We move dies and heavy assemblies between work stations in two halls where a fork truck has no room to turn.
We want a battery-driven scissor lift cart on mecanum wheels, steered by radio by one person walking beside it.

1. Quantity: 20 a year, built to order.
2. Payload 2,000 kg. A load with a base of 1,800 x 1,400 mm must stand wholly on the deck.
3. The deck must go down to 700 mm or lower and up to at least 1,350 mm. A full rise with full load may take 20 s.
4. At most 2,600 mm long and 1,850 mm wide over everything that sticks out. Empty mass under 2,000 kg.
5. Fully laden, it must travel at 15 m/min or more in any direction, climb a 3 % ramp, and stay put there if power fails.
6. The concrete floor is uneven by up to 5 mm under a wheel; all four wheels must keep their grip. Floor fixings 20 mm high must pass under the frame at full load.
7. Four hours of mixed work on a charge, with up to 20 full lifts an hour. Our chargers give 48 V.
8. Indoors. Floors are washed, and coolant drips.
9. Gaps under the descending deck to ISO 13854 for feet and arms. A stop button at each end; a lost radio link must also stop everything.
10. It must refuse to lift more than 2,500 kg.
11. If power or a supply line fails, the deck must stay up. We must still be able to lower and raise it, and to work safely beneath it.

The maker is a builder of lifting and transfer equipment, with plate, bar and tube cutting, forming, welding, machining, painting and assembly in house. It buys in castings, forgings, mouldings, heat treatment, plating, gears, hydraulics and electrics.

**Design reasoning**

**What the load asks**

1. I take 1,670 kg for the empty cart, the sum of its pieces. Laden it weighs 3,670 kg, so each wheel carries 3,670 x 9.81 / 4 = 9.0 kN. The scissor lifts the payload, about 260 kg of deck and half of its own 340 kg: 2,430 kg, or 23.8 kN.

**Getting the deck down to 600 mm**

2. The scissor stands on two 100 x 140 x 5 box rails, its cylinder over the well between them, with the batteries in one side box and the power pack and electrics in the other. Batteries under the scissor would save width. But their tops lie at 314 mm and the tracks at 198, so the deck would rest at about 716 mm, over the limit.

3. One scissor stage is enough. Arms of 1,560 mm between pins fit the 1,700 mm well and lift the deck 900 mm, from 600 to 1,500, between 8 and 46 degrees. Two stages would add pins and play.

4. The arms are cranked by 6 degrees. Shut, their long edges slope 2 degrees. Straight arms would slope 8, and rise 69 mm instead of 17 over the 496 mm from the middle to the step. The arms are 20 mm S355, 214 deep in the middle and 84 at the ends, where bending fades.

**Lifting from a nearly flat scissor**

5. The cylinder stands between the two arm frames. A flat one pulling the rolling ends would need 23.8 kN x cot 8° = 170 kN at the start. This one moves the deck 3.1 mm per mm of stroke when low and 3.65 at the top: 73 and 87 kN.

6. A 90 mm bore at 170 bar gives 108 kN, about 104 after seal drag. Joint friction may raise the need to 94 kN. The 45 mm rod, taken as a bare strut 880 long, buckles at about 540 kN.

7. A pump of 6.5 l/min moves the rod at 17 mm/s, so its 294 mm take 17 s.

8. The knee beam is a yoke cut from 100 mm plate, running unbroken behind the barrel, so no weld carries its main bending. Hollow sections meeting at the barrel would put welds there.

9. Each centre joint has a spherical bearing in the outer arm, which lets the frames flex without edge load. The end pins run in greased bronze. The deck reaches 233 mm beyond its pins, and a load set down there would lift the rollers, so lips over their whole run hold them.

**Keeping four mecanum wheels on the floor**

10. Each wheel hangs on a sprung carrier. Rigid wheels would leave one light on a 5 mm hollow, and the cart would veer. The spring gives 44 N/mm; its lever of 333 mm against the wheel's 126 makes that 307 N/mm at the wheel. A 5 mm hollow costs at most 1.5 kN.

11. Each wheel has eight rollers at 45 degrees, held at both ends. Held in the middle, they would be split, and the split would cross the floor. The load line crosses a roller's axis up to 140.5 x tan 22.5° / sin 45° = 82 mm from its middle before the next takes over. It then meets the tread at about 89 mm; the tread runs to 97.

12. Motor, reducer and wheel shaft lie in line across each hood, which saves a chain or bevel gear. With 3 % rolling resistance (assumed) and a 3 % ramp, a wheel needs 3,670 x 9.81 x 0.06 / 4 x 0.1785 = 96 N m, or 96 x √2 = 136 on a slanting course. The drive is rated 200 and the reducer 260. At 18 rpm the cart does 20 m/min ahead or sideways, but only 20 / √2 = 14 diagonally, where two wheels drive. So on slanting courses the controller lets them turn at 20 rpm, which the motors allow: 20 x 2π x 0.1785 / √2 = 15.9 m/min. The 3.2 N m brake holds 320 N m through 100:1; the ramp asks 48, or 68 if the cart stands aslant.

13. The contact wanders 58 mm either way across the wheel. At the shaft's collar fillet the lever is then 153 mm, and the rollers' sideways push adds up to 450 N m at peak torque: (9.0 kN x 153 mm + 450 N m) / 12,270 mm³ = 149 MPa in 42CrMo4. The outer taper bearing then sees about 28.5 kN, against a static rating near 90.

**Holding, lowering and reaching a dead lift**

14. A check valve in the power pack holds the deck, and a hose-burst valve in the cylinder port holds it if a hose bursts. A pull knob lowers it without power. A 6 cm³ hand pump raises it in about 312 strokes. At full load 137 bar x 6 cm³ over the lever's 314 mm of travel makes about 260 N before friction. A 12 cm³ pump would halve the strokes, but ask 520 N.

15. For work underneath, an outside lever throws two props onto the foot axle. It swings over the top of its shaft and stays above 140 mm, so that a bumper can run beneath it; swung downward, it would strike one. A laden deck pushes the axle against them with 23.8 kN x cot 43.5° = 25 kN. They lie at 24 degrees, so each carries 25 / (2 x cos 24°) = 13.7 kN.

16. The relief valve alone would lift about 3 t at mid-height. So the controller weighs the load from oil pressure and arm angle, and stops at 2,200 kg.

**Made twenty times a year**

- Frames: sawn sections and laser- or flame-cut plate, welded. No tooling is needed beyond fixtures.
- Carriers: bored after welding, since bearing housing and reducer share one pilot bore. The centre pins' seats are reamed in line through the welded inner frame.
- Hubs: sand-cast iron. The pocket stays as cast, with draft.
- Side plates: laser blanks, turned, then milled at 45 degrees, left and right hand.
- Treads: polyurethane cast over turned aluminium cores; 640 a year pay for a two-part mould.
- Covers: 2 mm sheet, one fold or roll each, powder-coated.
- Bought: motors, reducers, bearings, seals, cylinder, power pack, hand pump, batteries, switchgear, bellows, contact bumpers.

**Cables and hoses**

- Cables cross the well floor and pass the rails in lined 50 mm holes, with slack at each sprung motor.
- The cylinder's two hoses hang as a loop that rolls in a trough, clear of the arms. The hand pump's own line must join them.
- Both box floors have drains. A splash wall shuts the electrics off from the well, and a folded wall keeps oil from them.

**Assembly and service**

1. Weld, machine and paint the frames; fit props and hand pump.
2. Pin in the carriers; add springs, bearing cartridges, reducers and motors.
3. Build rollers and wheels; bolt on the wheels.
4. Fit batteries, panel and power pack.
5. Pin the inner frame to the chassis and the outer frame to it; add the cylinder.
6. Slide the deck over its rollers and pin it. Lay cables and hoses, fill and bleed, then fit the covers, bellows and bumpers.
7. To change batteries, raise and prop the deck, free the bellows and the side bumper, then lift off the cover.

**Check against the brief**

1. Twenty a year: met by the processes above.
2. Base: the deck is 2,000 x 1,600 mm, met. Payload: the cylinder has about a tenth in hand at the top; the frames are to be tested with 125 % load. One roller at a time carries a wheel's 9.0 kN: pressure and heat in its 7 mm tread are still to be worked out.
3. Heights 600 and 1,500 mm: met. Rise 17 s by calculation: to be tested.
4. Length 2,428 mm over the beacons, width about 1,650 over lever knob and key: met without the contact bumpers, which may stand out at most 140 mm from the noses and 125 from the boxes. Mass about 1,670 kg: to be weighed.
5. Speed: 20 m/min ahead and sideways and 15.9 diagonally, met by calculation. Ramp and holding: met by calculation. Sideways drag is to be tested.
6. Grip on 5 mm: met with the load centred, otherwise to be tested. Clearance under the lowest screw is 49 mm empty, 33 laden and about 29 on the bump stops: met. Full load leaves only about 4 mm of upward wheel travel, so off-centre loads lean on the stops. The wheels' side plates clear the floor by 9.5 mm, so the wheels must not climb the fixings.
7. Driving 0.5 kW, lifts 0.3 and controls 0.2 make 4 kWh in four hours, of 7.2 stored: to be tested. 48 V: met.
8. Wet floors: drains and seals fitted, to be tested.
9. ISO 13854: over 120 mm between deck frame and boxes or hoods. Beacons and stop buttons stand on the hoods' noses, as on top they would leave only about 80 and 110. Missed locally: about 60 mm from the deck rails to the hoods and to the boxes' inner edges, none where the rest blocks land on their posts, and 5 between the crossing arms. Lowering is hold-to-run and halts 200 mm above the rest posts until pressed again. There is no trip edge, bumper or scanner. Bellows that fold into the 130 mm over the boxes must shut off rails, rest blocks and arms. Contact bumpers all round, low enough for feet but no lower than the frame, must stop the drives; their give must exceed the stopping distance, to be measured, and pressed in by it they must still reach beyond the beacons' 54 mm on the noses and the lever knob's 37 on the battery box. That leaves at most 86 and 88 mm for stopping. The props' lever swings above them. Stops at both ends and on link loss: met, as either button or the receiver's stop contacts drop the safety relay, which cuts drives, pump and lowering valve.
10. Overload: stops at 2,200 kg, to be tested. It relies on sensors below the top, and with one failed the lift could take 3 t: the controller must notice that and refuse to lift. How is still to be worked out.
11. Holding, and lowering by hand without power: met. A hose leak too small to trip the burst valve would let the deck sink slowly: missed. A leak-tight valve on the cylinder's port must hold the deck, opened only to lower, by coil or by hand from outside. Raising by hand: met with the deck empty, at 260 x 430 / 2,430 = 46 N before friction; fully laden it asks over 260 N at the lever for 312 strokes, so the load should come off first if it can. After a hose bursts the deck stays up, but it can't be moved until the hose is replaced: missed. The hand pump needs its own line to the cylinder, with a second such valve and a throttled return to the tank around the pump's check valve, so that the deck can still be raised, propped and lowered. Props: fitted, to be tested under load. One turns on a shoulder screw, which 13.7 kN x 8 mm = 110 N m tries to tilt out of its boss: the strength of its M12 thread and seat must be worked out first.

Estimates still to be tested: a fatigue factor of 1.6 for the wheel shaft, and about a million full lifts for the knee beam.

The model that follows doesn't have the bellows, the contact bumpers, the cylinder's leak-tight valves or the hand pump's own line yet. Still to be worked out are how the bellows fold and fasten, how far the bumpers must give, and where the valves, their cables and hand releases fit on the moving cylinder. All must be in the model before release.

design.py (build123d, millimetres) builds the pieces and their assembly, and ends with product, the parts list, where each made piece names the folder of its shop programs. Its other words: bodies: what moves as one, the first standing still; joins: how the copies of a body hold; joints: a tree, each at 0 in the pose drawn; stops: copies that meet at the end of a range; loops: pins that close a linkage; couples: gears, screws, belts and cables; rolls: how it runs on the floor; springs: their two ends; cables: drawn only; order: each copy with the way it comes from, and how far; show: about six seconds of the product at work; along: threaded on before the wire is fixed; carries: the load of its use; yearly: how many are made in a year; spec: the ratings, loads, sizes and flows of such a product; drives: what moves each axis; tools: tool points with their payload; unit: two parts of one bought reducer or screw; tolerances: datums, sizes and fits that matter, by piece. Part 1 of 5:

FILE: design.py
"""Mecanum wheel scissor lift cart, 2 t. x runs across the cart, y along it; the deck stands at its top."""
import math

from build123d import *


SIDES = (1, -1)  # right, left
ENDS = (-1, 1)  # front, rear
CORNERS = [(sx, sy) for sy in ENDS for sx in SIDES]
PITCH = {3: 0.5, 4: 0.7, 5: 0.8, 6: 1, 8: 1.25, 10: 1.5, 12: 1.75, 16: 2, 20: 2.5}  # ISO metric coarse
CLEAR = {3: 3.4, 4: 4.5, 5: 5.5, 6: 6.6, 8: 9, 10: 11, 12: 13.5, 16: 17.5, 20: 22}  # clearance holes
WASHER = {10: (20, 10.5, 2), 16: (30, 17, 3)}  # ISO 7089

# Wheels
WHEEL_R, WHEEL_X, AXLE_Y = 178.5, 690, 982
WHEEL_TURN = (4, 22, 25, 4)
ROLLERS, ROLLER_ANGLE = 8, 45
ROLLER_R, ROLLER_ARC = 38, 324  # the crown keeps the wheel's outline round
ROLLER_CIRCLE = WHEEL_R - ROLLER_R
TREAD, TREAD_HALF = 7, 97  # thickness
ROLLER_SEAT, NUT_SEAT, ROLLER_AXLE_HALF = 100, 111, 126  # along the roller, from its middle
SPACER_D, SPACER_BORE, SPACER_L, ROLLER_PLAY = 24, 20.05, 6, 0.15  # takes the thrust from the bearing to the side plate, and the seal runs on it
CORE_HALF, CORE_BORE, CORE_CROWN = ROLLER_SEAT - 1, 26, (ROLLER_R - TREAD, 370)  # the crown's largest radius and its arc
RACE_D, RACE_L, RACE_RUN_OUT, RACE_LEAD_IN = 20, 36, 10, 0.3  # the sleeve's ground ends
ROLLER_AXLE_D, SLEEVE_D, SLEEVE_BORE = 12, 25, 12.2  # the axle clamps the sleeve between the side plates
NEEDLE_OD, NEEDLE_L = 30, 28  # needle and thrust ball bearing NX20-Z, its balls outward, packed with grease for life
NEEDLE_AT = ROLLER_SEAT - SPACER_L - ROLLER_PLAY - NEEDLE_L  # the core's shoulder
ROLLER_SEAL_W, ROLLER_SEAL_SUNK = 4, 0.5  # lip seal 24 x 30 x 4 in the same seat
AXLE_THREAD, AXLE_SHOULDER, AXLE_RELIEF_D, AXLE_RELIEF = 10, NUT_SEAT - 3, 7.7, 2.5
NEEDLE_BORE = NEEDLE_OD - 0.01  # M6 in aluminium
SIDE_PLATE_R, SIDE_PLATE_T, SIDE_PLATE_IN, RIM_CHAMFER, WHEEL_OPENING = 169, 25, 66, 1, 150
ROLLER_NOTCH = ((76, 35), (92, 30), (ROLLER_SEAT, 25.5))  # steps that clear the roller's end: to where, radius
NUT_NOTCH_R, NOTCH_RUN = 15, 40
WHEEL_BOLTS, WHEEL_BOLT_CIRCLE, WHEEL_BOLT, WHEEL_BOLT_L, JACK_SCREW = 6, 175, 10, 40, 8
HUB_D, HUB_SPIGOT, HUB_WEB, HUB_BOSS_D, HUB_BOSS_L, HUB_DRAFT, HUB_FILLET = 200, 3, 22, 84, 62, 3, 8
HUB_HALF, HUB_THREAD = SIDE_PLATE_IN + HUB_SPIGOT, 22
SHAFT_D = 50
HUB_KEY, DRIVE_KEY = (14, 9, 50, 5.5), (12, 8, 70, 5)  # DIN 6885: width, height, length, depth in the shaft
HUB_KEYWAY = 3.8
END_WASHER_D, END_WASHER_T, END_BOLT, END_BOLT_L = 70, 10, 16, 35

# Wheel drives; lengths along the axle count from the carrier plate's outer face
CARRIER_X, CARRIER_T, CARRIER_R, CARRIER_NOSE, CARRIER_BROW = 485, 25, 90, 42, (-6, 25)
PILOT_D, HOUSING_SPIGOT, HOUSING_FLANGE_D, HOUSING_FLANGE_T, HOUSING_D, HOUSING_L = 110, 12, 172, 15, 115, 127
HOUSING_SCREWS, HOUSING_CIRCLE, HOUSING_WAIST = 6, 145, 79
BEARING_OD, BEARING_T, CONE_B, CUP_B = 90, 21.75, 20, 17  # taper roller bearing 30210
CUP_SEAT, HUB_SEAT, HUB_RIM, HOUSING_PILOT = BEARING_OD - 0.04, SHAFT_D + 0.01, HUB_D - 0.15, PILOT_D - 0.06  # P7, k6, e7 and f7
COLLAR_D, COLLAR_AT, INNER_CUP_AT, SEAL_W, SEAL_AT = 70, 114, 30, 10, 116  # lip seal 70 x 90 x 10
COLLAR_FILLET, HUB_SEAT_FILLET, BACKING_D, BACKING_T = 4, 2.5, 68, 6  # the backing ring bridges the fillet behind the outer bearing
OUTER_CUP_AT, LOCK_NUT_AT = COLLAR_AT - BACKING_T - BEARING_T, INNER_CUP_AT - BEARING_T
LOCK_NUT_D, LOCK_NUT_T, LOCK_PITCH = 70, 11, 1.5  # lock nut KM10
TAB_WASHER_D, TAB_WASHER_T, TAB_SLOT = 74, 1.25, (6, 3)  # tab washer MB10, and the width and depth of its slot in the shaft
HUB_AT = WHEEL_X - HUB_HALF - CARRIER_X
SPIGOT_D, SPIGOT_FROM, SPIGOT_TO, SHAFT_END = 40, -91, -9, HUB_AT + HUB_BOSS_L - 1
SPIGOT_SEAT = SPIGOT_D - 0.02  # g6
DRIVE_KEY_AT, HUB_KEY_AT, END_THREAD = -53.5, HUB_AT + 33, 30
REDUCER_FLANGE, REDUCER_FLANGE_T, REDUCER_D, REDUCER_L, REDUCER_CIRCLE, RATIO = 120, 12, 106, 140, 130, 100  # size 120 planetary
MOTOR_FLANGE, MOTOR_FLANGE_T, MOTOR_PILOT, MOTOR_CIRCLE, MOTOR_SHAFT, MOTOR_L = 80, 10, 70, 90, 19, 175  # 80 mm servo flange
MOTOR_PLUGS, MOTOR_PLUG_TOP = (-85, -140), 62  # power and encoder
MOTOR_X = CARRIER_X - CARRIER_T - REDUCER_L

# Suspension
PIVOT_Y, CARRIER_PIN_D, CARRIER_PIN_HOLE = 1108, 35, 35.2
PIVOT_TUBE_D, PIVOT_TUBE_END, PIVOT_TUBE_BORE = 70, 60, 37  # its end passes through the carrier plate, and both it and the shoulder are welded all round
PIVOT_BUSH_OD, PIVOT_BUSH_L, PIVOT_BUSH_FLANGE = 39, 26, 2
KEEPER, KEEPER_BITE, KEEPER_SCREWS, KEEPER_THREAD = (66, 28, 6), 6, 40, 12  # the same on the scissor's end pins and the cylinder's pins
KEEPER_Y, END_KEEPER_SHIFT = KEEPER_BITE - CARRIER_PIN_D / 2 - KEEPER[1] / 2, 2.5  # from its pin; so much further from the thicker end pins
KEEPER_SCREWS_AT = [(s * KEEPER_SCREWS / 2, KEEPER_Y - 2) for s in ENDS]
SPRING_X, SPRING_Y, SPRING_D, SPRING_WIRE, SPRING_COILS, SPRING_FREE = 525, 775, 70, 9.5, 8.5, 206
SEAT_Z, SEAT_T, SEAT_W = 110, 12, 76
SEAT_RING_D, SEAT_RING_L, SEAT_RING_BORE, ANVIL_BORE, ANVIL_T = 48, 22, 42, 32, 6  # the bump stop lands on its top
TAIL_H = 36
POST_W, POST_L, POST_TOP, SPRING_PLATE_T, SPRING_PLATE_L, POST_BOLTS_Y = 60, 120, 295, 25, 210, (632, 700)
POST_THREAD = 26
CAP_D, CAP_T, CAP_SPIGOT_D, CAP_L = 72, 5, 49, 17
SPRING_L = POST_TOP - CAP_T - SEAT_Z
ROD, ROD_L, ROD_TOP, DROOP_NUT_Z, DROOP_WASHER = 16, 320, 370, 69.8, (50, 3)
BUMP_D, BUMP_BORE, BUMP_L = 45, 17, 103
DROOP, BUMP = -4, 8.9  # degrees: the wheel drops 9, where the spring is nearly free, and rises 20

# Chassis
GROUND, WELL_HALF = 50, 850
RAIL, RAIL_IN = (100, 140, 5), 275
RAIL_OUT, RAIL_TOP = RAIL_IN + RAIL[0], GROUND + RAIL[1]
TRACK, TRACK_T = 90, 8
TRACK_Z = RAIL_TOP + TRACK_T
FLOOR_Z, FLOOR_T, FLOOR_RIB_Y, FLOOR_RIB_L = 64, 4, 549, 440
PIVOT_BEAM = (100, 100, 5)
DUCT_D, DUCT_BORE, DUCT_Z, FRONT_DUCT_Z, HOSE_DUCT_Z, DUCT_X = 50, 44, 138, 120, 102, 225  # cable ways
FRONT_DUCT, HOSE_DUCT, BATTERY_DUCT, REAR_DUCT = -520, -455, 0, 470  # through the right rail
DUCTS = [(FRONT_DUCT, FRONT_DUCT_Z), (HOSE_DUCT, HOSE_DUCT_Z), (BATTERY_DUCT, DUCT_Z), (REAR_DUCT, DUCT_Z)]
HOSE_X, HOSE_D, HOSE_PITCH = 180, 16, 29  # the plane in which the hoses' loop rolls
HOSE_CLAMP, HOSE_CLAMP_Y, HOSE_SCREW, HOSE_SCREW_L = (53, 30, 27), -350, 8, 45  # twin clamp DIN 3015-3
TROUGH, TROUGH_L, TROUGH_Y = (70, 30, 3), 330, -210
OUTRIGGER, OUTRIGGER_Y = (50, 100, 4), 602
OUTRIGGER_TOP = GROUND + OUTRIGGER[1]
LASH_X, LASH_L, LASH_H, LASH_T, LASH_HOLE = 782, 88, 92, 10, 35
REST_Y, REST_BLOCK, REST_POST_W = -105, (60, 70, 70), 15
REST_POST_X = RAIL_OUT - TRACK_T - REST_POST_W / 2  # the post stands against the track's wall
SENSOR_X, SENSOR_D, SENSOR_L, SENSOR_TAB, SENSOR_Z, SENSOR_GAP = 237, 18, 60, (60, 70, 6), 174, 4
SENSOR_LEAD, SENSOR_ADJUST = 10, 24  # the switch sees the foot axle so far ahead, and is set along a slot

# Maintenance props: a lever outside the battery box throws both over onto the raised foot axle, and the deck is let down 40 against them
PROP_Y, PROP_Z, PROP_L, PROP_T, PROP_R, PROP_HORN = -548, 162, 200, 15, 22, (64, 12)
PROP_BOSS_D, PROP_BOSS_L, PROP_REST_D, PROP_REST_L, PROP_REST_AT = 35, 22, 16, 32, 80
TIE_D, TIE_BORE, TIE_AT = 20, 16, (190, 60)  # the tube that joins the props passes over the cylinder's cheeks
PROP_SHAFT_D, PROP_FLAT, PROP_THREAD, SLEEVE_OUTSIDE, SLEEVE_INSIDE, SLEEVE_L, SLEEVE_GAP = 20, 3, 16, 30, 20.5, 125, 2
SHAFT_WASHER = (23, 8.4, 4)  # DIN 6340
LEVER_L, LEVER_T, LEVER_R, LEVER_TURN, LEVER_GAP, LEVER_SLOT, KNOB_D = 120, 10, 20, 170, 4, 26, 25  # it swings over the top of its shaft
SHOULDER_D, SHOULDER_L, SHOULDER_THREAD, SHOULDER_THREAD_L = 16, 16, 12, 18  # shoulder screw ISO 7379

# Side boxes
SHEET, SHEET_BEND, COVER_SCREW, COVER_SCREW_L, COVER_HOLE = 2, 2, 6, 12, 7
RIVET_NUT_D, RIVET_NUT_HEAD, RIVET_NUT_L, RIVET_NUT_NECK = 9, 10, 10.4, 4  # in the frame's thin tubes
BOX_IN, BOX_OUT, BOX_HALF, BOX_TOP, BOX_HEM = 385, 800, 595, 378, 62
FRAME = (30, 30, 3)
FRAME_OUT, FRAME_HALF, FRAME_TOP = BOX_OUT - SHEET, BOX_HALF - SHEET, BOX_TOP - SHEET
FRAME_XS = (BOX_IN + FRAME[0] / 2, FRAME_OUT - FRAME[0] / 2)
FRAME_Y, FRAME_Z, BOX_MID = FRAME_HALF - FRAME[0] / 2, FRAME_TOP - FRAME[0] / 2, (BOX_IN + FRAME_OUT) / 2
UPRIGHT_L = FRAME_TOP - FRAME[0] - OUTRIGGER_TOP
BOX_SILL_T, BOX_FLOOR_Z, BOX_FLOOR_T = 6, 74, 4
BOX_FLOOR_HALF, BOX_SILL_IN = OUTRIGGER_Y - OUTRIGGER[0], FRAME_OUT - BOX_SILL_T
TOP_SCREWS_Y = [FRAME_Y * k / 3 for k in (-3, -1, 1, 3)]
CROSS_SCREWS, UPRIGHT_SCREWS_Z, SILL_SCREW_Z = (-162, 0, 162), (198, 331), 92
BOX_TOP_SCREWS = [(FRAME_XS[0], y) for y in TOP_SCREWS_Y] + [(BOX_MID, s * FRAME_Y) for s in ENDS]
BOX_SIDE_SCREWS = [(s * FRAME_Y, FRAME_Z) for s in ENDS] + [(y, SILL_SCREW_Z) for y in TOP_SCREWS_Y[1:3]]
BOX_END_SCREWS = [(BOX_MID + x, FRAME_Z) for x in CROSS_SCREWS] + [(x, z) for x in FRAME_XS for z in UPRIGHT_SCREWS_Z]
POCKET_Y, POCKET_Z, POCKET_W, POCKET_H, POCKET_DEEP, POCKET_GAP = -292, 221, 248, 136, 70, 0.3
KEY_AT, BUTTON_HOLE, SOCKET_HOLE = (45, 0), 22.3, 30.3  # along the pocket and up, from its middle
SOCKET_AT, MASTER_AT, LOWERING_AT = (92, 32), (-86, 24), (-22, 36)  # charging socket, master switch and lowering knob
POCKET_POST = (30, 6)  # the pocket is part of the frame, so the cover comes off without a lead on it
POCKET_X = BOX_OUT - POCKET_DEEP
BAY_X, BAY_Y, BAY_TOP, BAY_DUCT, BAY_NOTCH = 576, -122, 372, (675, 286), (54, 24)  # the wall round the power pack, its cable way and the hoses' notch
DRAIN_D, DRAINS = 20, [(675, -60), (675, 380), (410, -250), (410, 250)]  # under the power pack and under the cables
AERIAL_AT, PUMP_DUCT = (640, 300), (640, 225)  # on the control box's rear panel, with the way for the hand pump's hoses

# Hoods
HOOD_HALF, HOOD_NOSE, HOOD_TOP, HOOD_HEM, HOOD_R, HOOD_EDGE = 550, 1160, 380, 70, 85, 862
HOOD_CHEEK_T, CHEEK_OPENING = 10, 180
HOOD_IN, UNDER_NOSE, UNDER_TOP = HOOD_HALF - HOOD_CHEEK_T, HOOD_NOSE - SHEET, HOOD_TOP - SHEET
HOOD_COVER_HALF = HOOD_HALF - 1
WALL_T, WALL_BEND, WALL_FLANGE, TAIL_SLOT, TAIL_SLOT_TOP = 6, 6, 45, CARRIER_T + 14, 250
STRIP_W, STRIP_T = 20, 6
HOOD_SILL = (6, 150)  # behind the nose: it carries the wheel loads from the cheeks to the ribs
RIB_T, RIB_TOP, RIB_WINDOW, RIB_WINDOW_Z = 10, 310, (136, 160), 192
RIB_X = RAIL_IN + (RAIL[2] - RIB_T) / 2  # in line with the main rail's inner wall
BOSS_D, BOSS_T = 60, 20
PIVOT_TUBE_FROM, PIVOT_TUBE_TO = RIB_X + RIB_T + PIVOT_BUSH_FLANGE + 0.5, HOOD_IN - BOSS_T - PIVOT_BUSH_FLANGE - 0.5
CARRIER_PIN_OUT, CARRIER_PIN_IN = 14, HOOD_IN - RIB_X - 1
HOOD_SCREW_X, HOOD_BACK_Y, HOOD_LOW_Z, STRIP_SCREW_Y, STRIP_SCREW_Z = HOOD_IN - STRIP_W / 2, 876, 86, 1045, 250
HOOD_SCREWS_X = [HOOD_SCREW_X * k / 2 for k in range(-2, 3)]
HOOD_TOP_SCREWS = [(x, HOOD_BACK_Y) for x in HOOD_SCREWS_X] + [(s * HOOD_SCREW_X, STRIP_SCREW_Y) for s in SIDES]
HOOD_NOSE_SCREWS = [(x, HOOD_LOW_Z) for x in HOOD_SCREWS_X] + [(s * HOOD_SCREW_X, STRIP_SCREW_Z) for s in SIDES]
BUTTON_X, BUTTON_Z, BEACON_H = 400, 262, 54  # on the nose, clear of the deck: the beacon on one side, the stop button on the other

# Scissor. An arm's own coordinates start at the centre pin; its long edges lie nearly level when the lift is shut.
ARM_HALF, ARM_CRANK, LIFT_ANGLE, FIXED_Y = 780, 6, 45.7, 767
ARM_T, ARM_GAP, OUTER_X = 20, 5, 300
INNER_X, ARM_TILT = OUTER_X - ARM_T - ARM_GAP, LIFT_ANGLE - ARM_CRANK
DOUBLER_X, CHEEK_IN, CHEEK_T, ROD_LUG_X = INNER_X - ARM_T, 75, 25, 34
CHEEK_X, CHEEK_OUT, ROD_LUG_OUT = CHEEK_IN + CHEEK_T / 2, CHEEK_IN + CHEEK_T, ROD_LUG_X + ARM_T / 2
ARM_END = (ARM_HALF * math.cos(math.radians(ARM_CRANK)), ARM_HALF * math.sin(math.radians(ARM_CRANK)))
ARM_END_R, ARM_DEPTH, ARM_STEP, ARM_KINK, ARM_KINK_R = 42, 214, 496, 119, 100
TRACK_ROLLER_D, TRACK_ROLLER_W, TRACK_ROLLER_BOSS, TRACK_BUSH_OD = 90, 40, (56, 1.5, 26), 44  # its bosses: diameter, and where the tread starts and ends
LIP, LIP_Y = (25, 8, 540), -545  # keeps a roller's outer boss in its track; it is welded on a gauge block that stands on the track
FOOT_Z = TRACK_Z + TRACK_ROLLER_D / 2
HALF_SPAN, HALF_RISE = ARM_HALF * math.cos(math.radians(LIFT_ANGLE)), ARM_HALF * math.sin(math.radians(LIFT_ANGLE))
CENTRE_Y, CENTRE_Z, ROLLING_Y, HEAD_Z = FIXED_Y - HALF_SPAN, FOOT_Z + HALF_RISE, FIXED_Y - 2 * HALF_SPAN, FOOT_Z + 2 * HALF_RISE
PIN_D, END_BUSH_OD, END_BUSH_FLANGE, END_PIN_L = 40, 48, 60, 72
CENTRE_PIN_D, CENTRE_PIN_FIT, CENTRE_PIN_HEAD = 35, 0.02, (58, 5)  # g6; it is seated in the inner arm and its doubler
BALL_OD, BALL_D, BALL_W = 55, 47, 25  # spherical plain bearing GE 35 (ISO 12240-1) in the outer arm, which may so tilt as the frames flex
BALL_SEAT = BALL_OD + 0.02  # H7, with a retaining compound; the pins' heads cover the seats, so the frame cannot leave its bearings
CENTRE_SHIM = (45, CENTRE_PIN_D, ARM_GAP + (ARM_T - BALL_W) / 2)  # stacked to suit the welded frames
CENTRE_WASHER_D, CENTRE_WASHER_T, CENTRE_BOLT, CENTRE_BOLT_L, CENTRE_THREAD = 90, 8, 20, 30, 26  # at 140 N m the bolt clamps ball and shims to the inner arm
LEAD_IN = 1
BUSH_FLANGE_T, RUN, PRESS, SLIP = 4.3, 0.06, 0.08, 0.08  # fits: a running pin's play, a bush's grip, what comes off a greased pin
MANDREL_PLAY = 0.2  # in seats that are bored one by one and then welded in line over a mandrel
CENTRE_PIN_L = BALL_W + CENTRE_SHIM[2] + 2 * ARM_T - 1.5
LUG_BASE, LUG_CORNER = 100, (22, 30, 14)
FOOT_BEAM, FOOT_BEAM_AT = (60, 60), (-630, -75)  # solid, like the knee and top beams
KNEE_BEAM, KNEE_BEAM_AT = (100, 40), (-412, -82)  # its ends, on the arms
SADDLE_R, BELLY, HAUNCH, KNEE_GAP = 60, (0, -30, 120), (200, -115, -85), 1  # it runs unbroken behind the barrel, so no weld carries its bending
END_BEAM, END_BEAM_AT = (60, 80, 5), (665, 70)
TOP_BEAM, TOP_BEAM_AT = (80, 100), (105, 150)
MID_BEAM_AT = (-130, 52)
DOUBLER_HALF, DOUBLER_R, DOUBLER_LOW, DOUBLER_HIGH, EAR_FROM, EAR_TOP = 168, 70, -72, 100, 55, 207
CYLINDER_FOOT, CYLINDER_EYE, CYLINDER_PIN_D, CYLINDER_PIN_HEAD = (-662, -182), (205, 155), 35, (50, 6)
CHEEK_AXLE_R, CHEEK_PIN_R, CHEEK_TOP, ROD_LUG_R = 38, 45, -50, 42
CHEEK_WAIST = (-545, -255, -60)  # a hollow that clears the floor rib with the deck down
CHEEK_AXLE_HOLE, HOSE_WINDOW_D, HOSE_WINDOW_AT = 42, 56, (-712, -90)  # the axle passes clear
HEAD_GAP, FOOT_KEEPER_TURN, EYE_KEEPER_TURN = 3, 120, 270  # a keeper places each cylinder pin, and its head stands off
ROLLER_GAP, GREASE_D = 0.5, 5
FOOT_AXLE_HALF, HEAD_AXLE_HALF = (x + ARM_T / 2 + TRACK_ROLLER_W + 2 * ROLLER_GAP for x in (OUTER_X, INNER_X))
AXLE_WASHER_D, AXLE_WASHER_T, AXLE_SCREW, AXLE_SCREW_L, AXLE_SCREW_THREAD = 50, 5, 10, 20, 20
FOOT_PIN_GRIP, EYE_PIN_GRIP = (2 * out + HEAD_GAP for out in (CHEEK_OUT, ROD_LUG_OUT))

# Lift cylinder 90/45, along x from its lower pin, ports toward z
BORE, ROD_D, BARREL_D, CLOSED, STROKE = 90, 45, 102, 565, 318
EYE_D, EYE_W, NECK, CYLINDER_BASE, PISTON, GLAND = 70, 46, 39, 75, 64, 62
BARREL_END = CYLINDER_BASE + PISTON + STROKE + GLAND
PIPE_D, PIPE_WALL, PIPE_R, PIPE_Z, PIPE_GRIP = 10, 1.5, 25, 70, 12
VALVE_FROM, VALVE_TO, VALVE_Y, RETURN_PORT, RETURN_Y = 80, 200, -22, 462, 8
LOOP_TOP, LOOP_Z, LOOP_END, RETURN_RUN, RETURN_BEND, RETURN_TAIL = 290, 142, 80, 320, 30, 40
STAY_AT, STAY_T, STAY_R, UNION_L = 140, 8, 11, 30  # the stay holds both pipes near their hoses

# Deck
DECK_L, DECK_W, DECK_TUBE, DECK_CROSS_Y = 2000, 1600, (40, 80, 3), (-700, -420, 0, 420, 700)  # cross tubes
STRINGER_X = 303  # over the head rollers' run
DECK_BAYS = list(zip(((DECK_TUBE[0] - DECK_L) / 2, *DECK_CROSS_Y), (*DECK_CROSS_Y, (DECK_L - DECK_TUBE[0]) / 2)))
SHORT_BAYS, LONG_BAYS = DECK_BAYS[:2] + DECK_BAYS[4:], DECK_BAYS[2:4]
DECK_RAIL_W, DECK_RAIL_T, DECK_RAIL_OUT, DECK_RAIL_HALF = 70, 8, 350, 978  # lowered, the doublers' ears stand between the rails
WEB_H, WEB_END_H, WEB_TAPER, RAIL_END = 82, 12, 175, (10, 8)
DECK_PLATE_T, DECK_SHEET_T, DECK_INSET, DECK_SCREW, DECK_SCREW_EDGE, COUNTERSINK_D = 4, 4, 4, 4, 52, 9
DECK_SCREW_HOLE = 4.8  # ISO 273 coarse, as the holes lie far apart
DECK_RAIL_Z = HEAD_Z + TRACK_ROLLER_D / 2
DECK_Z = DECK_RAIL_Z + DECK_RAIL_T
DECK_PLATE_Z = DECK_Z + DECK_TUBE[1]
DECK_TOP = DECK_PLATE_Z + DECK_PLATE_T + DECK_SHEET_T
DECK_SCREWS = [((DECK_W / 2 - DECK_SCREW_EDGE) * i / 5, (DECK_L / 2 - DECK_SCREW_EDGE) * j / 5) for i in range(-5, 6, 2) for j in range(-5, 6, 2) if 5 in (abs(i), abs(j))]
DECK_TRAVEL = 900  # lowered, the frame stands over 120 above boxes and hoods, the gap for a foot or an arm (ISO 13854)
SHUT_ANGLE = math.degrees(math.asin((HALF_RISE - DECK_TRAVEL / 2) / ARM_HALF))
REST_BLOCK_Z = DECK_RAIL_Z - WEB_H - REST_BLOCK[2]
REST_POST_H = REST_BLOCK_Z - DECK_TRAVEL - TRACK_Z

# Batteries, power pack and control panel
BATTERY, BATTERY_GAP, BATTERY_POST = (172, 485, 240), (8, 22), (45, 195, 12)  # 12 V 150 Ah at its largest (170 x 483, 2 either way); its posts: across, along, high
BATTERY_X, CLAMP, CLAMP_RODS, CLAMP_ROD, CLAMP_ROD_L = -592, (50, 6, 1060), (-510, 0, 510), 8, 280
TERMINAL, TERMINAL_THREAD, TERMINAL_FUSE = 8, 12, (22, 21, 12)  # the posts' M8 inserts, and the fuse on the plus post
TRAY, TRAY_PLAY = (378, 1050, 6), 0.8  # a window for each block
PACK_X, PACK_Y, PACK_FOOT, PACK_AXIS, PACK_MOUNTS, MOUNT_D, MOUNT_H, MOUNT_STUD = 675, 140, 5, 100, (130, 150), 30, 20, 20
PACK_PORTS, PACK_BLOCK = (-20, 20), (130, 90, 160)
MOUNTS = [(PACK_X + i * PACK_MOUNTS[0] / 2, PACK_Y + j * PACK_MOUNTS[1] / 2) for i in SIDES for j in ENDS]
PACK_Z = BOX_FLOOR_Z + MOUNT_H
GAUGE_PORT, GAUGE_THREAD, GAUGE_THREAD_L, GAUGE_L = (-50, -PACK_BLOCK[1] / 2, 150), 14, 12, 55  # the pressure sensor's port, ISO 6149 M14 x 1.5
HAND_PUMP_X, HAND_PUMP_BODY, PUMP_PAD, PUMP_SCREWS, PUMP_EAR_T = 640, (80, 70, 94), (140, 60, 20), 110, 10  # on the rear right outrigger
PUMP_PIVOT, PUMP_LEVER, PUMP_LEVER_D, PUMP_SWING, PUMP_HOSE_PITCH, PUMP_PORT_AT = (18, 60, 72), 135, 22, 45, 24, 24
PANEL_T, PANEL_LIFT, PANEL_SCREW, PANEL_SCREW_L = 4, 30, COVER_SCREW, COVER_SCREW_L  # the hoses pass under it
PANEL_OUTLINE = [(436, -548), (764, -548), (764, -422), (700, -422), (700, -130), (572, -130), (572, 542), (436, 542)]
PANEL_POSTS = [(450, -528), (686, -528), (686, -144), (450, -138), (450, 528), (558, 528)]
PANEL_Z = BOX_FLOOR_Z + PANEL_LIFT + PANEL_T
MODULE_SCREW, MODULE_EAR, MODULE_EAR_T = 4, 8, 3
SERVO_DRIVE, SERVO_DRIVES = (100, 124, 48), [(510, -45 + 160 * k) for k in range(4)]
MODULES = {  # on the panel: size, and where each stands
    "Servo drive": (SERVO_DRIVE, SERVO_DRIVES),
    "Fuse isolator": ((90, 100, 80), [(520, -460)]),
    "Main contactor": ((60, 80, 90), [(640, -460)]),
    "Drive fuse block": ((44, 90, 40), [(735, -485)]),
    "Precharge relay": ((36, 90, 60), [(587, -460)]),
    "Converter": ((110, 70, 40), [(505, -325)]),
    "Safety relay": ((67, 80, 95), [(630, -325)]),
    "Radio receiver": ((70, 70, 38), [(630, -205)]),
}
MODULE_SCREWS = [(x, y + s * (size[1] / 2 + MODULE_EAR)) for size, places in MODULES.values() for x, y in places for s in ENDS]
BOARD, BOARD_HOLES, BOARD_AT, BOARD_LIFT = (120, 90, 1.6), (110, 80), (510, -205), 10
BOARD_POSTS = [(BOARD_AT[0] + i * BOARD_HOLES[0] / 2, BOARD_AT[1] + j * BOARD_HOLES[1] / 2) for i in SIDES for j in ENDS]
BOARD_Z, HEADER_H = PANEL_Z + BOARD_LIFT, 9.2
PLUG_H, PLUG_SIZE = 14, (20, 20)
PLUGS = {  # the keyed plugs and terminals on top of each unit, and the headers on the board
    "Servo drive": {"motor": (-32, -40), "encoder": (-32, -10), "plus": (-4, 40), "minus": (-32, 40), "bus in": (26, -40), "bus out": (26, 40), "brake in": (26, -14), "brake out": (26, 14)},
    "Fuse isolator": {"battery plus": (-28, -35), "battery minus": (-28, 35), "plus": (28, -35), "minus": (28, 35), "charger": (0, -35), "control": (0, 35)},
    "Main contactor": {"in": (0, -26), "out": (0, 26), "coil": (19, 0), "mirror": (-19, 0)},
    "Precharge relay": {"in": (0, -33), "out": (0, -11), "coil": (0, 11), "relay": (0, 33)},
    "Drive fuse block": {"in": (11, 0), **{k: (-11, 33 - 22 * k) for k in range(4)}},
    "Converter": {"plus": (-40, 20), "minus": (-40, -20), "board": (0, 20), "relay": (40, 0)},
    "Safety relay": {"supply": (-22, -26), "coil": (0, -26), "mirror": (22, -26), "front stop": (-22, 0), "rear stop": (0, 0), "board": (-22, 26), "brakes": (0, 26), "radio": (22, 26)},
    "Radio receiver": {"bus": (-20, 0), "stop": (20, -20), "aerial": (20, 20)},
    "Controller board": {"supply": (-38, -35), "relay": (-20, -35), "front beacon": (-2, -35), "rear beacon": (16, -35), "limit": (36, -35),
                         "angle": (-38, 35), "drives": (-18, 35), "radio": (2, 35), "valve": (22, 35), "pump": (40, 35), "pressure": (32, 11)},
}
TILT_SENSOR, TILT_SENSOR_X, TILT_SENSOR_SCREWS = (44, 36, 22), 190, 60

ON_FLOOR = (Align.CENTER, Align.CENTER, Align.MIN)
HANGING = (Align.CENTER, Align.CENTER, Align.MAX)


# Sketches and features that many pieces share
def round_about(*circles):
    """An outline that runs anticlockwise round circles (x, y, r). r = 0 is a sharp corner, a negative r a hollow one."""
    runs = []
    for (x0, y0, r0), (x1, y1, r1) in zip(circles, circles[1:] + circles[:1]):
        a = math.atan2(y1 - y0, x1 - x0) - math.acos((r0 - r1) / math.hypot(x1 - x0, y1 - y0))
        runs.append((a, (x0 + r0 * math.cos(a), y0 + r0 * math.sin(a)), (x1 + r1 * math.cos(a), y1 + r1 * math.sin(a))))
    with BuildSketch() as outline:
        with BuildLine():
            for (a, start, end), (b, onward, _), (x, y, r) in zip(runs, runs[1:] + runs[:1], circles[1:] + circles[:1]):
                if math.dist(start, end) > 1e-6:
                    Line(start, end)
                if r:
                    middle = a + (b - a) % math.tau / 2 if r > 0 else a - (a - b) % math.tau / 2
                    ThreePointArc(end, (x + r * math.cos(middle), y + r * math.sin(middle)), onward)
        make_face()
    return outline.sketch


def broken(profile):
    """A turned profile of (diameter, z) or (diameter, z, chamfer), as (radius, z) with its corners broken."""
    points, out = [Vector(p[0] / 2, p[1]) for p in profile], []
    for k, (corner, here) in enumerate(zip(profile, points)):
        beside = (points[k - 1], points[(k + 1) % len(points)])
        out += [here + (other - here).normalized() * corner[2] for other in beside] if len(corner) > 2 else [here]
    return [(round(p.X, 4), round(p.Y, 4)) for p in out]


def half_section(profile):
    with BuildSketch(Plane.XZ) as section:
        with BuildLine():
            Polyline(*broken(profile), close=True)
        make_face()
    return section.sketch


def tube_section(width, height, wall):
    """Cold-formed hollow section; its corners have an outside radius of two walls."""
    with BuildSketch() as section:
        RectangleRounded(width, height, 2 * wall)
        RectangleRounded(width - 2 * wall, height - 2 * wall, wall, mode=Mode.SUBTRACT)
    return section.sketch


def angle_section(leg, wall):
    with BuildSketch() as section:
        Polygon((0, 0), (leg, 0), (leg, wall), (wall, wall), (wall, leg), (0, leg), align=None)
    return section.sketch


def channel_section(width, height, wall):
    with BuildSketch() as section:
        Rectangle(width, height, align=(Align.CENTER, Align.MIN))
        with Locations((0, wall)):
            Rectangle(width - 2 * wall, height, align=(Align.CENTER, Align.MIN), mode=Mode.SUBTRACT)
    return section.sketch


def bent_section(corner, across, down, radius, thickness):
    """A sheet bent through a right angle. It runs along x from across to the outside corner (x, y), then down to that y."""
    x, y = corner
    with BuildSketch() as section:
        for inset, mode in ((0, Mode.ADD), (thickness, Mode.SUBTRACT)):
            r = radius + thickness - inset
            add(round_about((across, down, 0), (x - inset, down, 0), (x - inset - r, y - inset - r, r), (across, y - inset, 0)), mode=mode)
    return section.sketch


def ring_section(outside, inside):
    with BuildSketch() as section:
        Circle(outside / 2)
        Circle(inside / 2, mode=Mode.SUBTRACT)
    return section.sketch


def holes(points, normal, d, depth):
    """Holes from the face that looks along normal."""
    with Locations(*[Plane(origin=p, z_dir=normal) for p in points]):
        Cylinder(d / 2, depth, align=HANGING, mode=Mode.SUBTRACT)


def bores(seats, thickness):
    """Seats (x, y, diameter) through a plate that lies about z = 0, with a lead-in on both faces."""
    for x, y, d in seats:
        half = [(d + 2 * LEAD_IN, thickness / 2), (d, thickness / 2 - LEAD_IN)]
        with Locations((x, y)):
            add(turned([(0, thickness / 2), *half, *[(across, -z) for across, z in reversed(half)], (0, -thickness / 2)]), mode=Mode.SUBTRACT)


def tap_drill(thread):
    return round(thread - PITCH[thread] + 0.01, 1)


def tap_hole_depth(thread, depth):
    return depth + 3 * PITCH[thread]


def blind_threads(points, normal, thread, depth):
    holes(points, normal, tap_drill(thread), tap_hole_depth(thread, depth))
    holes(points, normal, thread, depth)


def rivet_nut_holes(points, normal):
    holes(points, normal, RIVET_NUT_D, FRAME[2])
    with Locations(*[Plane(origin=p, z_dir=normal) for p in points]):
        Cone(RIVET_NUT_D / 2, RIVET_NUT_HEAD / 2, (RIVET_NUT_HEAD - RIVET_NUT_D) / 2, align=HANGING, mode=Mode.SUBTRACT)


def bolt_circle(d, count, first=0, z=0):
    return [(d / 2 * math.cos(a), d / 2 * math.sin(a), z) for a in (math.radians(first + 360 * k / count) for k in range(count))]


def plain_tube(section, length):
    with BuildPart() as tube:
        extrude(tube_section(*section), amount=length / 2, both=True)
    return tube.part


def plain_bar(width, height, length):
    with BuildPart() as bar:
        Box(width, height, length)
    return bar.part


def plain_ring(outside, inside, length):
    with BuildPart() as ring:
        extrude(ring_section(outside, inside), amount=length)
    return ring.part


def turned(profile):
    with BuildPart() as piece:
        revolve(half_section(profile), axis=Axis.Z)
    return piece.part


# Chassis. Tubes and bars lie along z about their middle; plates lie in xy about their middle plane.
RIGHT_RAIL_DUCTS, LEFT_RAIL_DUCTS = ([(RAIL[0] / 2, z - GROUND - RAIL[1] / 2, -y) for y, z in ducts] for ducts in (DUCTS, [(BATTERY_DUCT, DUCT_Z)]))
SLEEVE_HOLE = [(RAIL[0] / 2, PROP_Z - GROUND - RAIL[1] / 2, -PROP_Y)]
BEAM_DUCTS = [(PIVOT_BEAM[0] / 2, DUCT_Z - TRACK_Z + PIVOT_BEAM[1] / 2, s * DUCT_X) for s in SIDES]


def main_rail(ducts):
    with BuildPart() as rail:
        extrude(tube_section(*RAIL), amount=WELL_HALF, both=True)
        holes(ducts, (1, 0, 0), DUCT_D, RAIL[0])
    return rail.part


def make_right_main_rail():
    return main_rail(RIGHT_RAIL_DUCTS)


def make_left_main_rail():
    with BuildPart() as rail:
        add(main_rail(LEFT_RAIL_DUCTS))
        holes(SLEEVE_HOLE, (1, 0, 0), SLEEVE_OUTSIDE, RAIL[0])
    return rail.part


def make_roller_track():
    with BuildPart() as track:
        extrude(angle_section(TRACK, TRACK_T), amount=WELL_HALF, both=True)
    return track.part


def make_pivot_beam():
    with BuildPart() as beam:
        extrude(tube_section(*PIVOT_BEAM), amount=RAIL_IN, both=True)
        holes(BEAM_DUCTS, (1, 0, 0), DUCT_D, PIVOT_BEAM[0])
    return beam.part


def make_well_floor():
    with BuildPart() as floor:
        Box(2 * RAIL_IN, 2 * WELL_HALF, FLOOR_T)
        with GridLocations(2 * DUCT_X, WELL_HALF / 2, 2, 2):
            Hole(6)  # drains
        holes([(HOSE_X, HOSE_CLAMP_Y, FLOOR_T / 2)], (0, 0, 1), CLEAR[HOSE_SCREW], FLOOR_T)
    return floor.part


def make_floor_rib():
    return plain_tube(FRAME, FLOOR_RIB_L)


TROUGH_HOLE = [(0, TROUGH[2], TROUGH_Y - HOSE_CLAMP_Y)]


def make_hose_trough():
    with BuildPart() as trough:
        extrude(channel_section(*TROUGH), amount=TROUGH_L / 2, both=True)
        holes(TROUGH_HOLE, (0, 1, 0), CLEAR[HOSE_SCREW], TROUGH[2])
    return trough.part


def make_outrigger():
    return plain_tube(OUTRIGGER, BOX_SILL_IN - RAIL_OUT)


def make_lashing_lug():
    with BuildPart() as lug:
        extrude(round_about((0, -LASH_H / 2, 0), (LASH_L - 5, 5 - LASH_H / 2, 5), (LASH_L - 5, LASH_H / 2 - 5, 5), (0, LASH_H / 2, 0)), amount=LASH_T / 2, both=True)
        with Locations((LASH_L / 2, 0)):
            Hole(LASH_HOLE / 2)
    return lug.part


def make_track_lip():
    return plain_bar(*LIP)


LUG_H = TRACK_ROLLER_D / 2
LUG_SEATS, LUG_HOLES = [(0, 0, PIN_D + MANDREL_PLAY)], [(x, END_KEEPER_SHIFT - y, ARM_T / 2) for x, y in KEEPER_SCREWS_AT]


def make_pivot_lug():
    x, y, r = LUG_CORNER
    with BuildPart() as lug:
        extrude(round_about((-LUG_BASE / 2, -LUG_H, 0), (LUG_BASE / 2, -LUG_H, 0), (x, y, r), (-x, y, r)), amount=ARM_T / 2, both=True)
        bores(LUG_SEATS, ARM_T)
        holes(LUG_HOLES, (0, 0, 1), 8, ARM_T)
    return lug.part


def make_rest_post():
    return plain_bar(REST_POST_W, REST_BLOCK[1], round(REST_POST_H, 1))


def make_sensor_bracket():
    """The rail's face is x = 0."""
    with BuildPart() as bracket:
        with BuildSketch() as tab:
            Rectangle(*SENSOR_TAB[:2], align=(Align.MAX, Align.CENTER))
            fillet(tab.vertices().group_by(Axis.X)[0], 10)
            with Locations((SENSOR_X - RAIL_IN, 0)):
                SlotCenterToCenter(SENSOR_ADJUST, SENSOR_D + 0.5, rotation=90, mode=Mode.SUBTRACT)
        extrude(amount=-SENSOR_TAB[2])
    return bracket.part


PROP_X, LEVER_X = RAIL_IN - PROP_BOSS_L - SHOULDER_L / 2, BOX_OUT + LEVER_GAP
KNOB_HOLE = [(LEVER_L, 0, 0)]
PROP_SHAFT_L = LEVER_X - PROP_X - PROP_T / 2  # between its flats
PROP_FLATS = [(0, 1 - PROP_T), (PROP_SHAFT_L, PROP_SHAFT_L + LEVER_T - 1)]  # from the shoulder to the shaft's end


def flatted_hole():
    with BuildSketch() as hole:
        Circle(PROP_SHAFT_D / 2 + 0.15)
        split(bisect_by=Plane.YZ.offset(PROP_SHAFT_D / 2 - PROP_FLAT + 0.15), keep=Keep.BOTTOM)
    return hole.sketch


def prop(hole):
    """It turns about the origin. Its short horn passes the raised axle, and its long one lands on it."""
    seat, (reach, horn), r = PIN_D / 2, PROP_HORN, 3
    with BuildPart() as plate:
        with BuildSketch():
            add(round_about((0, 0, PROP_R), (PROP_L - horn, -PROP_R, r), (PROP_L, 0, -seat), (PROP_L + reach - r, seat + r, r), (PROP_L + reach - r, seat + horn - r, r),
                            (*TIE_AT, TIE_D), (TIE_AT[0] - 3 * TIE_D, PROP_R + TIE_D, -TIE_D)))
            add(hole, mode=Mode.SUBTRACT)
        extrude(amount=PROP_T / 2, both=True)
    return plate.part


def make_maintenance_prop():
    return prop(Circle(SHOULDER_D / 2 + 0.25))


def make_driven_prop():
    return prop(flatted_hole())


def make_prop_tie():
    return plain_ring(TIE_D, TIE_BORE, 2 * PROP_X - PROP_T)


def make_prop_shaft():
    with BuildPart() as shaft:
        with BuildSketch(Plane.XY.offset(PROP_FLATS[0][1])):
            Circle(PROP_SHAFT_D / 2)
        extrude(amount=PROP_FLATS[1][1] - PROP_FLATS[0][1])
        for s, (shoulder, end) in zip(ENDS, PROP_FLATS):
            with Locations((PROP_SHAFT_D / 2, 0, (shoulder + end) / 2)):
                Box(2 * PROP_FLAT, PROP_SHAFT_D, abs(end - shoulder), mode=Mode.SUBTRACT)
            blind_threads([(0, 0, end)], (0, 0, s), 8, PROP_THREAD)
    return shaft.part


def make_prop_sleeve():
    return plain_ring(SLEEVE_OUTSIDE, SLEEVE_INSIDE, SLEEVE_L)


def make_prop_lever():
    with BuildPart() as lever:
        with BuildSketch():
            add(round_about((0, 0, LEVER_R), (LEVER_L, 0, KNOB_D / 2)))
            add(flatted_hole(), rotation=180 - LEVER_TURN, mode=Mode.SUBTRACT)
        extrude(amount=-LEVER_T)
        holes(KNOB_HOLE, (0, 0, 1), 8, LEVER_T)
    return lever.part


PUMP_PAD_HOLES = [(s * PUMP_SCREWS / 2, 0, PUMP_PAD[2]) for s in SIDES]


def make_pump_pad():
    with BuildPart() as pad:
        with BuildSketch():
            RectangleRounded(*PUMP_PAD[:2], 5)
        extrude(amount=PUMP_PAD[2])
        holes(PUMP_PAD_HOLES, (0, 0, 1), 8, PUMP_PAD[2])
    return pad.part


def make_prop_boss():
    return plain_ring(PROP_BOSS_D, SHOULDER_THREAD, PROP_BOSS_L)


def make_prop_rest():
    with BuildPart() as rest:
        Cylinder(PROP_REST_D / 2, PROP_REST_L)
    return rest.part


# Side boxes
FRAME_FACE = FRAME[0] / 2
INNER_RAIL_HOLES = [(0, FRAME_FACE, y) for y in TOP_SCREWS_Y]
OUTER_RAIL_HOLES = [(FRAME_FACE, 0, s * FRAME_Y) for s in ENDS]
CROSS_END_HOLES, CROSS_TOP_HOLES = [(FRAME_FACE, 0, x) for x in CROSS_SCREWS], [(0, FRAME_FACE, 0)]
UPRIGHT_HOLES = [(FRAME_FACE, 0, z - OUTRIGGER_TOP - UPRIGHT_L / 2) for z in UPRIGHT_SCREWS_Z]
BOX_SILL_HOLES = [(BOX_SILL_T / 2, SILL_SCREW_Z - GROUND - OUTRIGGER[1] / 2, y) for y in TOP_SCREWS_Y[1:3]]
BOX_FLOOR_X = (RAIL_OUT + BOX_SILL_IN) / 2
MOUNT_HOLES = [(x - BOX_FLOOR_X, y, BOX_FLOOR_T / 2) for x, y in MOUNTS]
POST_HOLES = [(x - BOX_FLOOR_X, y, BOX_FLOOR_T / 2) for x, y in PANEL_POSTS]


def make_box_inner_rail():
    with BuildPart() as rail:
        extrude(tube_section(*FRAME), amount=FRAME_HALF, both=True)
        rivet_nut_holes(INNER_RAIL_HOLES, (0, 1, 0))
    return rail.part


def make_box_outer_rail():
    with BuildPart() as rail:
        extrude(tube_section(*FRAME), amount=FRAME_HALF, both=True)
        rivet_nut_holes(OUTER_RAIL_HOLES, (1, 0, 0))
    return rail.part


def make_box_cross_rail():
    with BuildPart() as rail:
        extrude(tube_section(*FRAME), amount=(FRAME_XS[1] - FRAME_XS[0] - FRAME[0]) / 2, both=True)
        rivet_nut_holes(CROSS_END_HOLES, (1, 0, 0))
        rivet_nut_holes(CROSS_TOP_HOLES, (0, 1, 0))
    return rail.part


def make_box_upright():
    with BuildPart() as upright:
        extrude(tube_section(*FRAME), amount=UPRIGHT_L / 2, both=True)
        rivet_nut_holes(UPRIGHT_HOLES, (1, 0, 0))
    return upright.part


def make_box_sill():
    with BuildPart() as sill:
        Box(BOX_SILL_T, OUTRIGGER[1], 2 * OUTRIGGER_Y)
        holes(BOX_SILL_HOLES, (1, 0, 0), COVER_SCREW, BOX_SILL_T)
    return sill.part


def make_battery_floor():
    with BuildPart() as floor:
        Box(BOX_SILL_IN - RAIL_OUT, 2 * BOX_FLOOR_HALF, BOX_FLOOR_T)
        with GridLocations(BATTERY[0], BATTERY[1], 2, 2):
            Hole(10)  # drains and vents
        holes([(BATTERY_X + BOX_FLOOR_X, y, BOX_FLOOR_T / 2) for y in CLAMP_RODS], (0, 0, 1), CLEAR[CLAMP_ROD], BOX_FLOOR_T)
    return floor.part

def make_control_floor():
    with BuildPart() as floor:
        Box(BOX_SILL_IN - RAIL_OUT, 2 * BOX_FLOOR_HALF, BOX_FLOOR_T)
        holes(MOUNT_HOLES, (0, 0, 1), CLEAR[8], BOX_FLOOR_T)
        holes(POST_HOLES, (0, 0, 1), CLEAR[PANEL_SCREW], BOX_FLOOR_T)
        holes([(x - BOX_FLOOR_X, y, BOX_FLOOR_T / 2) for x, y in DRAINS], (0, 0, 1), DRAIN_D, BOX_FLOOR_T)
    return floor.part


BAY_W, BAY_L, BAY_HALF = BOX_SILL_IN - BAY_X, BOX_FLOOR_HALF - BAY_Y, (BAY_TOP - BOX_FLOOR_Z) / 2
BAY_HOLE = [(BAY_X - BAY_DUCT[0], 0, BAY_DUCT[1] - BOX_FLOOR_Z - BAY_HALF)]
BAY_NOTCHES = [(-BAY_HALF, *BAY_NOTCH), (BAY_HALF, FRAME[0], FRAME[1])]  # at its outer edge, for the hoses and for the frame's rail: z, width, height
SPLASH_W, SPLASH_H = BOX_IN - RAIL_OUT + TRACK_T, FRAME_TOP - 2 * FRAME[2] - RAIL_TOP - TRACK


def make_pack_bay_wall():
    """It stands along z and keeps oil from the electrics. Its corner is the origin."""
    with BuildPart() as wall:
        extrude(bent_section((0, 0), -BAY_W, -BAY_L, SHEET_BEND, SHEET), amount=BAY_HALF, both=True)
        holes(BAY_HOLE, (0, 1, 0), DUCT_D, SHEET)
        for z, width, height in BAY_NOTCHES:
            with Locations((-BAY_W, 0, z)):
                Box(2 * width, 4 * SHEET, 2 * height, mode=Mode.SUBTRACT)
    return wall.part


def make_splash_wall():
    """It shuts the control box toward the well, from the track up to the frame's rail."""
    with BuildPart() as wall:
        extrude(bent_section((0, 0), -SPLASH_W, -SPLASH_H, SHEET_BEND, SHEET), amount=FRAME_HALF, both=True)
    return wall.part


def make_pocket_post():
    return plain_bar(*POCKET_POST, UPRIGHT_L)


def box_cover():
    """Drawn in its section across the cart: x outward, y up, z toward the front on the control box and toward the back on the battery box."""
    with BuildPart() as cover:
        extrude(bent_section((BOX_OUT, BOX_TOP), BOX_IN, BOX_HEM, SHEET_BEND, SHEET), amount=BOX_HALF, both=True)
        holes([(x, BOX_TOP, y) for x, y in BOX_TOP_SCREWS], (0, 1, 0), COVER_HOLE, SHEET)
        holes([(BOX_OUT, z, y) for y, z in BOX_SIDE_SCREWS], (1, 0, 0), COVER_HOLE, SHEET)
    return cover.part


LEVER_SLOT_H = 2 * (PROP_Z - BOX_HEM) + LEVER_SLOT


def make_battery_cover():
    with BuildPart() as cover:
        add(box_cover())
        with Locations((BOX_OUT, BOX_HEM, PROP_Y)):
            Box(4 * SHEET, LEVER_SLOT_H, LEVER_SLOT, mode=Mode.SUBTRACT)  # it comes off over the props' shaft
    return cover.part


def make_control_cover():
    with BuildPart() as cover:
        add(box_cover())
        with Locations((BOX_OUT, POCKET_Z, -POCKET_Y)):
            Box(4 * SHEET, POCKET_H, POCKET_W, mode=Mode.SUBTRACT)
    return cover.part


def make_box_end_panel():
    low = OUTRIGGER_TOP + SHEET
    with BuildPart() as panel:
        with BuildSketch():
            with Locations((BOX_MID, (low + FRAME_TOP) / 2)):
                RectangleRounded(FRAME_OUT - BOX_IN, FRAME_TOP - low, SHEET_BEND + 1)
            with Locations(*BOX_END_SCREWS):
                Circle(COVER_HOLE / 2, mode=Mode.SUBTRACT)
        extrude(amount=SHEET / 2, both=True)
    return panel.part


def make_aerial_panel():
    with BuildPart() as panel:
        add(make_box_end_panel())
        with Locations(AERIAL_AT):
            Hole(BUTTON_HOLE / 2)
        with Locations(PUMP_DUCT):
            Hole(DUCT_D / 2)
    return panel.part


NOTCH_W, NOTCH_DEEP = 3.2, 1.8  # in the holes of the switches that are turned


def pocket_back():
    with BuildSketch() as back:
        Rectangle(POCKET_W - 2 * SHEET_BEND, POCKET_H - 2 * SHEET_BEND)
        for at, d in ((KEY_AT, BUTTON_HOLE), (LOWERING_AT, BUTTON_HOLE), (MASTER_AT, SOCKET_HOLE), (SOCKET_AT, SOCKET_HOLE)):
            with Locations(at):
                Circle(d / 2, mode=Mode.SUBTRACT)
                if at in (KEY_AT, MASTER_AT):
                    Rectangle(NOTCH_W, d / 2 + NOTCH_DEEP, align=(Align.CENTER, Align.MIN), mode=Mode.SUBTRACT)
    return back.sketch


def make_switch_pocket():
    """A folded tray; its back lies under z = 0, and the cover lies against its rim."""
    high = POCKET_DEEP - SHEET
    with BuildPart() as pocket:
        extrude(pocket_back(), amount=-SHEET)
        for turn in (0, 90, 180, 270):
            out, width = (POCKET_H / 2, POCKET_W) if turn % 180 else (POCKET_W / 2, POCKET_H)
            across = Rot(0, 0, turn) * Plane(origin=(0, 0, 0), x_dir=(1, 0, 0), z_dir=(0, 1, 0)).location
            extrude(across * bent_section((out + SHEET, SHEET), out - SHEET_BEND, -high, SHEET_BEND, SHEET), amount=width / 2 - SHEET_BEND, both=True)
            with Locations(Rot(0, 0, turn) * Pos(out + SHEET / 2, 0, SHEET_BEND)):
                Box(SHEET, width - 2 * POCKET_GAP, high - SHEET_BEND, align=ON_FLOOR)
    return pocket.part


# Hoods, drawn in their section along the cart: x toward the nose, y up
WALL_HOLES = [(HOOD_BACK_Y, UNDER_TOP, x) for x in HOOD_SCREWS_X]
HOOD_SILL_HOLES = [(HOOD_SILL[0] / 2, HOOD_LOW_Z - HOOD_HEM - HOOD_SILL[1] / 2, x) for x in HOOD_SCREWS_X]
STRIP_TOP_HOLE, STRIP_NOSE_HOLE = [(STRIP_SCREW_Y, UNDER_TOP, 0)], [(UNDER_NOSE, STRIP_SCREW_Z, 0)]
STRIP_FROM, STRIP_TO, STRIP_R = WELL_HALF + WALL_FLANGE, HOOD_HEM + HOOD_SILL[1], HOOD_R - SHEET - STRIP_T
TAIL_X = CARRIER_X - CARRIER_T / 2
KEEPER_HOLES = [(PIVOT_Y + x, WHEEL_R + y, RIB_T / 2) for x, y in KEEPER_SCREWS_AT]
RIB_SEATS = [(PIVOT_Y, WHEEL_R, CARRIER_PIN_HOLE)]


def make_hood_wall():
    with BuildPart() as wall:
        extrude(Rot(0, 180, 0) * bent_section((-WELL_HALF, UNDER_TOP), -STRIP_FROM, GROUND, WALL_BEND, WALL_T), amount=HOOD_IN, both=True)
        holes(WALL_HOLES, (0, 1, 0), COVER_SCREW, WALL_T)
        holes([(WELL_HALF, DUCT_Z, s * DUCT_X) for s in SIDES], (-1, 0, 0), DUCT_D, WALL_T)
        with Locations(*[(WELL_HALF, GROUND, s * TAIL_X) for s in SIDES]):
            Box(4 * WALL_T, 2 * (TAIL_SLOT_TOP - GROUND), TAIL_SLOT, mode=Mode.SUBTRACT)  # for the carriers' tails
    return wall.part


def make_hood_cheek():
    r = HOOD_R - SHEET
    with BuildPart() as cheek:
        extrude(round_about((WELL_HALF, HOOD_HEM, 0), (UNDER_NOSE, HOOD_HEM, 0), (UNDER_NOSE - r, UNDER_TOP - r, r), (WELL_HALF, UNDER_TOP, 0)), amount=HOOD_CHEEK_T / 2, both=True)
        with Locations((AXLE_Y, WHEEL_R)):
            Hole(CHEEK_OPENING / 2)
    return cheek.part


def make_hood_rib():
    back, nose = WELL_HALF + WALL_T, UNDER_NOSE - HOOD_SILL[0]
    with BuildPart() as rib:
        with BuildSketch():
            add(round_about((back, HOOD_HEM, 0), (nose, HOOD_HEM, 0), (nose - HOOD_R, RIB_TOP - HOOD_R, HOOD_R), (back, RIB_TOP, 0)))
            with Locations((AXLE_Y, RIB_WINDOW_Z)):
                RectangleRounded(*RIB_WINDOW, 15, mode=Mode.SUBTRACT)  # reducer and motor pass through
        extrude(amount=RIB_T / 2, both=True)
        bores(RIB_SEATS, RIB_T)
        holes(KEEPER_HOLES, (0, 0, 1), 8, RIB_T)
    return rib.part


def make_hood_strip():
    with BuildPart() as strip:
        extrude(bent_section((UNDER_NOSE, UNDER_TOP), STRIP_FROM, STRIP_TO, STRIP_R, STRIP_T), amount=STRIP_W / 2, both=True)
        holes(STRIP_TOP_HOLE, (0, 1, 0), COVER_SCREW, STRIP_T)
        holes(STRIP_NOSE_HOLE, (1, 0, 0), COVER_SCREW, STRIP_T)
    return strip.part


def make_hood_sill():
    with BuildPart() as sill:
        Box(*HOOD_SILL, 2 * HOOD_IN)
        holes(HOOD_SILL_HOLES, (1, 0, 0), COVER_SCREW, HOOD_SILL[0])
    return sill.part


def make_pivot_boss():
    return plain_ring(BOSS_D, CARRIER_PIN_HOLE, BOSS_T)


def make_hood_cover():
    with BuildPart() as cover:
        extrude(bent_section((HOOD_NOSE, HOOD_TOP), HOOD_EDGE, HOOD_HEM, HOOD_R - SHEET, SHEET), amount=HOOD_COVER_HALF, both=True)
        holes([(y, HOOD_TOP, x) for x, y in HOOD_TOP_SCREWS], (0, 1, 0), COVER_HOLE, SHEET)
        holes([(HOOD_NOSE, z, x) for x, z in HOOD_NOSE_SCREWS], (1, 0, 0), COVER_HOLE, SHEET)
        holes([(HOOD_NOSE, BUTTON_Z, s * BUTTON_X) for s in SIDES], (1, 0, 0), BUTTON_HOLE, SHEET)
    return cover.part


# Suspension
POST_Y, POST_H, SPRING_PLATE_Y = OUTRIGGER_Y + POST_L / 2, POST_TOP - GROUND, OUTRIGGER_Y + SPRING_PLATE_L / 2
SPRING_POST_HOLES = [(0, y - POST_Y, POST_H / 2) for y in POST_BOLTS_Y]
SPRING_PLATE_HOLES = [(0, SPRING_PLATE_T / 2, y - SPRING_PLATE_Y) for y in POST_BOLTS_Y]
SPRING_ROD_HOLE = [(0, SPRING_PLATE_T / 2, SPRING_Y - SPRING_PLATE_Y)]
SWING = PIVOT_Y - AXLE_Y
CARRIER_SEATS = [(0, 0, PILOT_D), (SWING, 0, PIVOT_TUBE_END + MANDREL_PLAY)]
HOUSING_HOLES, REDUCER_HOLES = bolt_circle(HOUSING_CIRCLE, HOUSING_SCREWS, z=CARRIER_T / 2), bolt_circle(REDUCER_CIRCLE, 4, 45, CARRIER_T / 2)
PIVOT_TUBE_L = PIVOT_TUBE_TO - PIVOT_TUBE_FROM
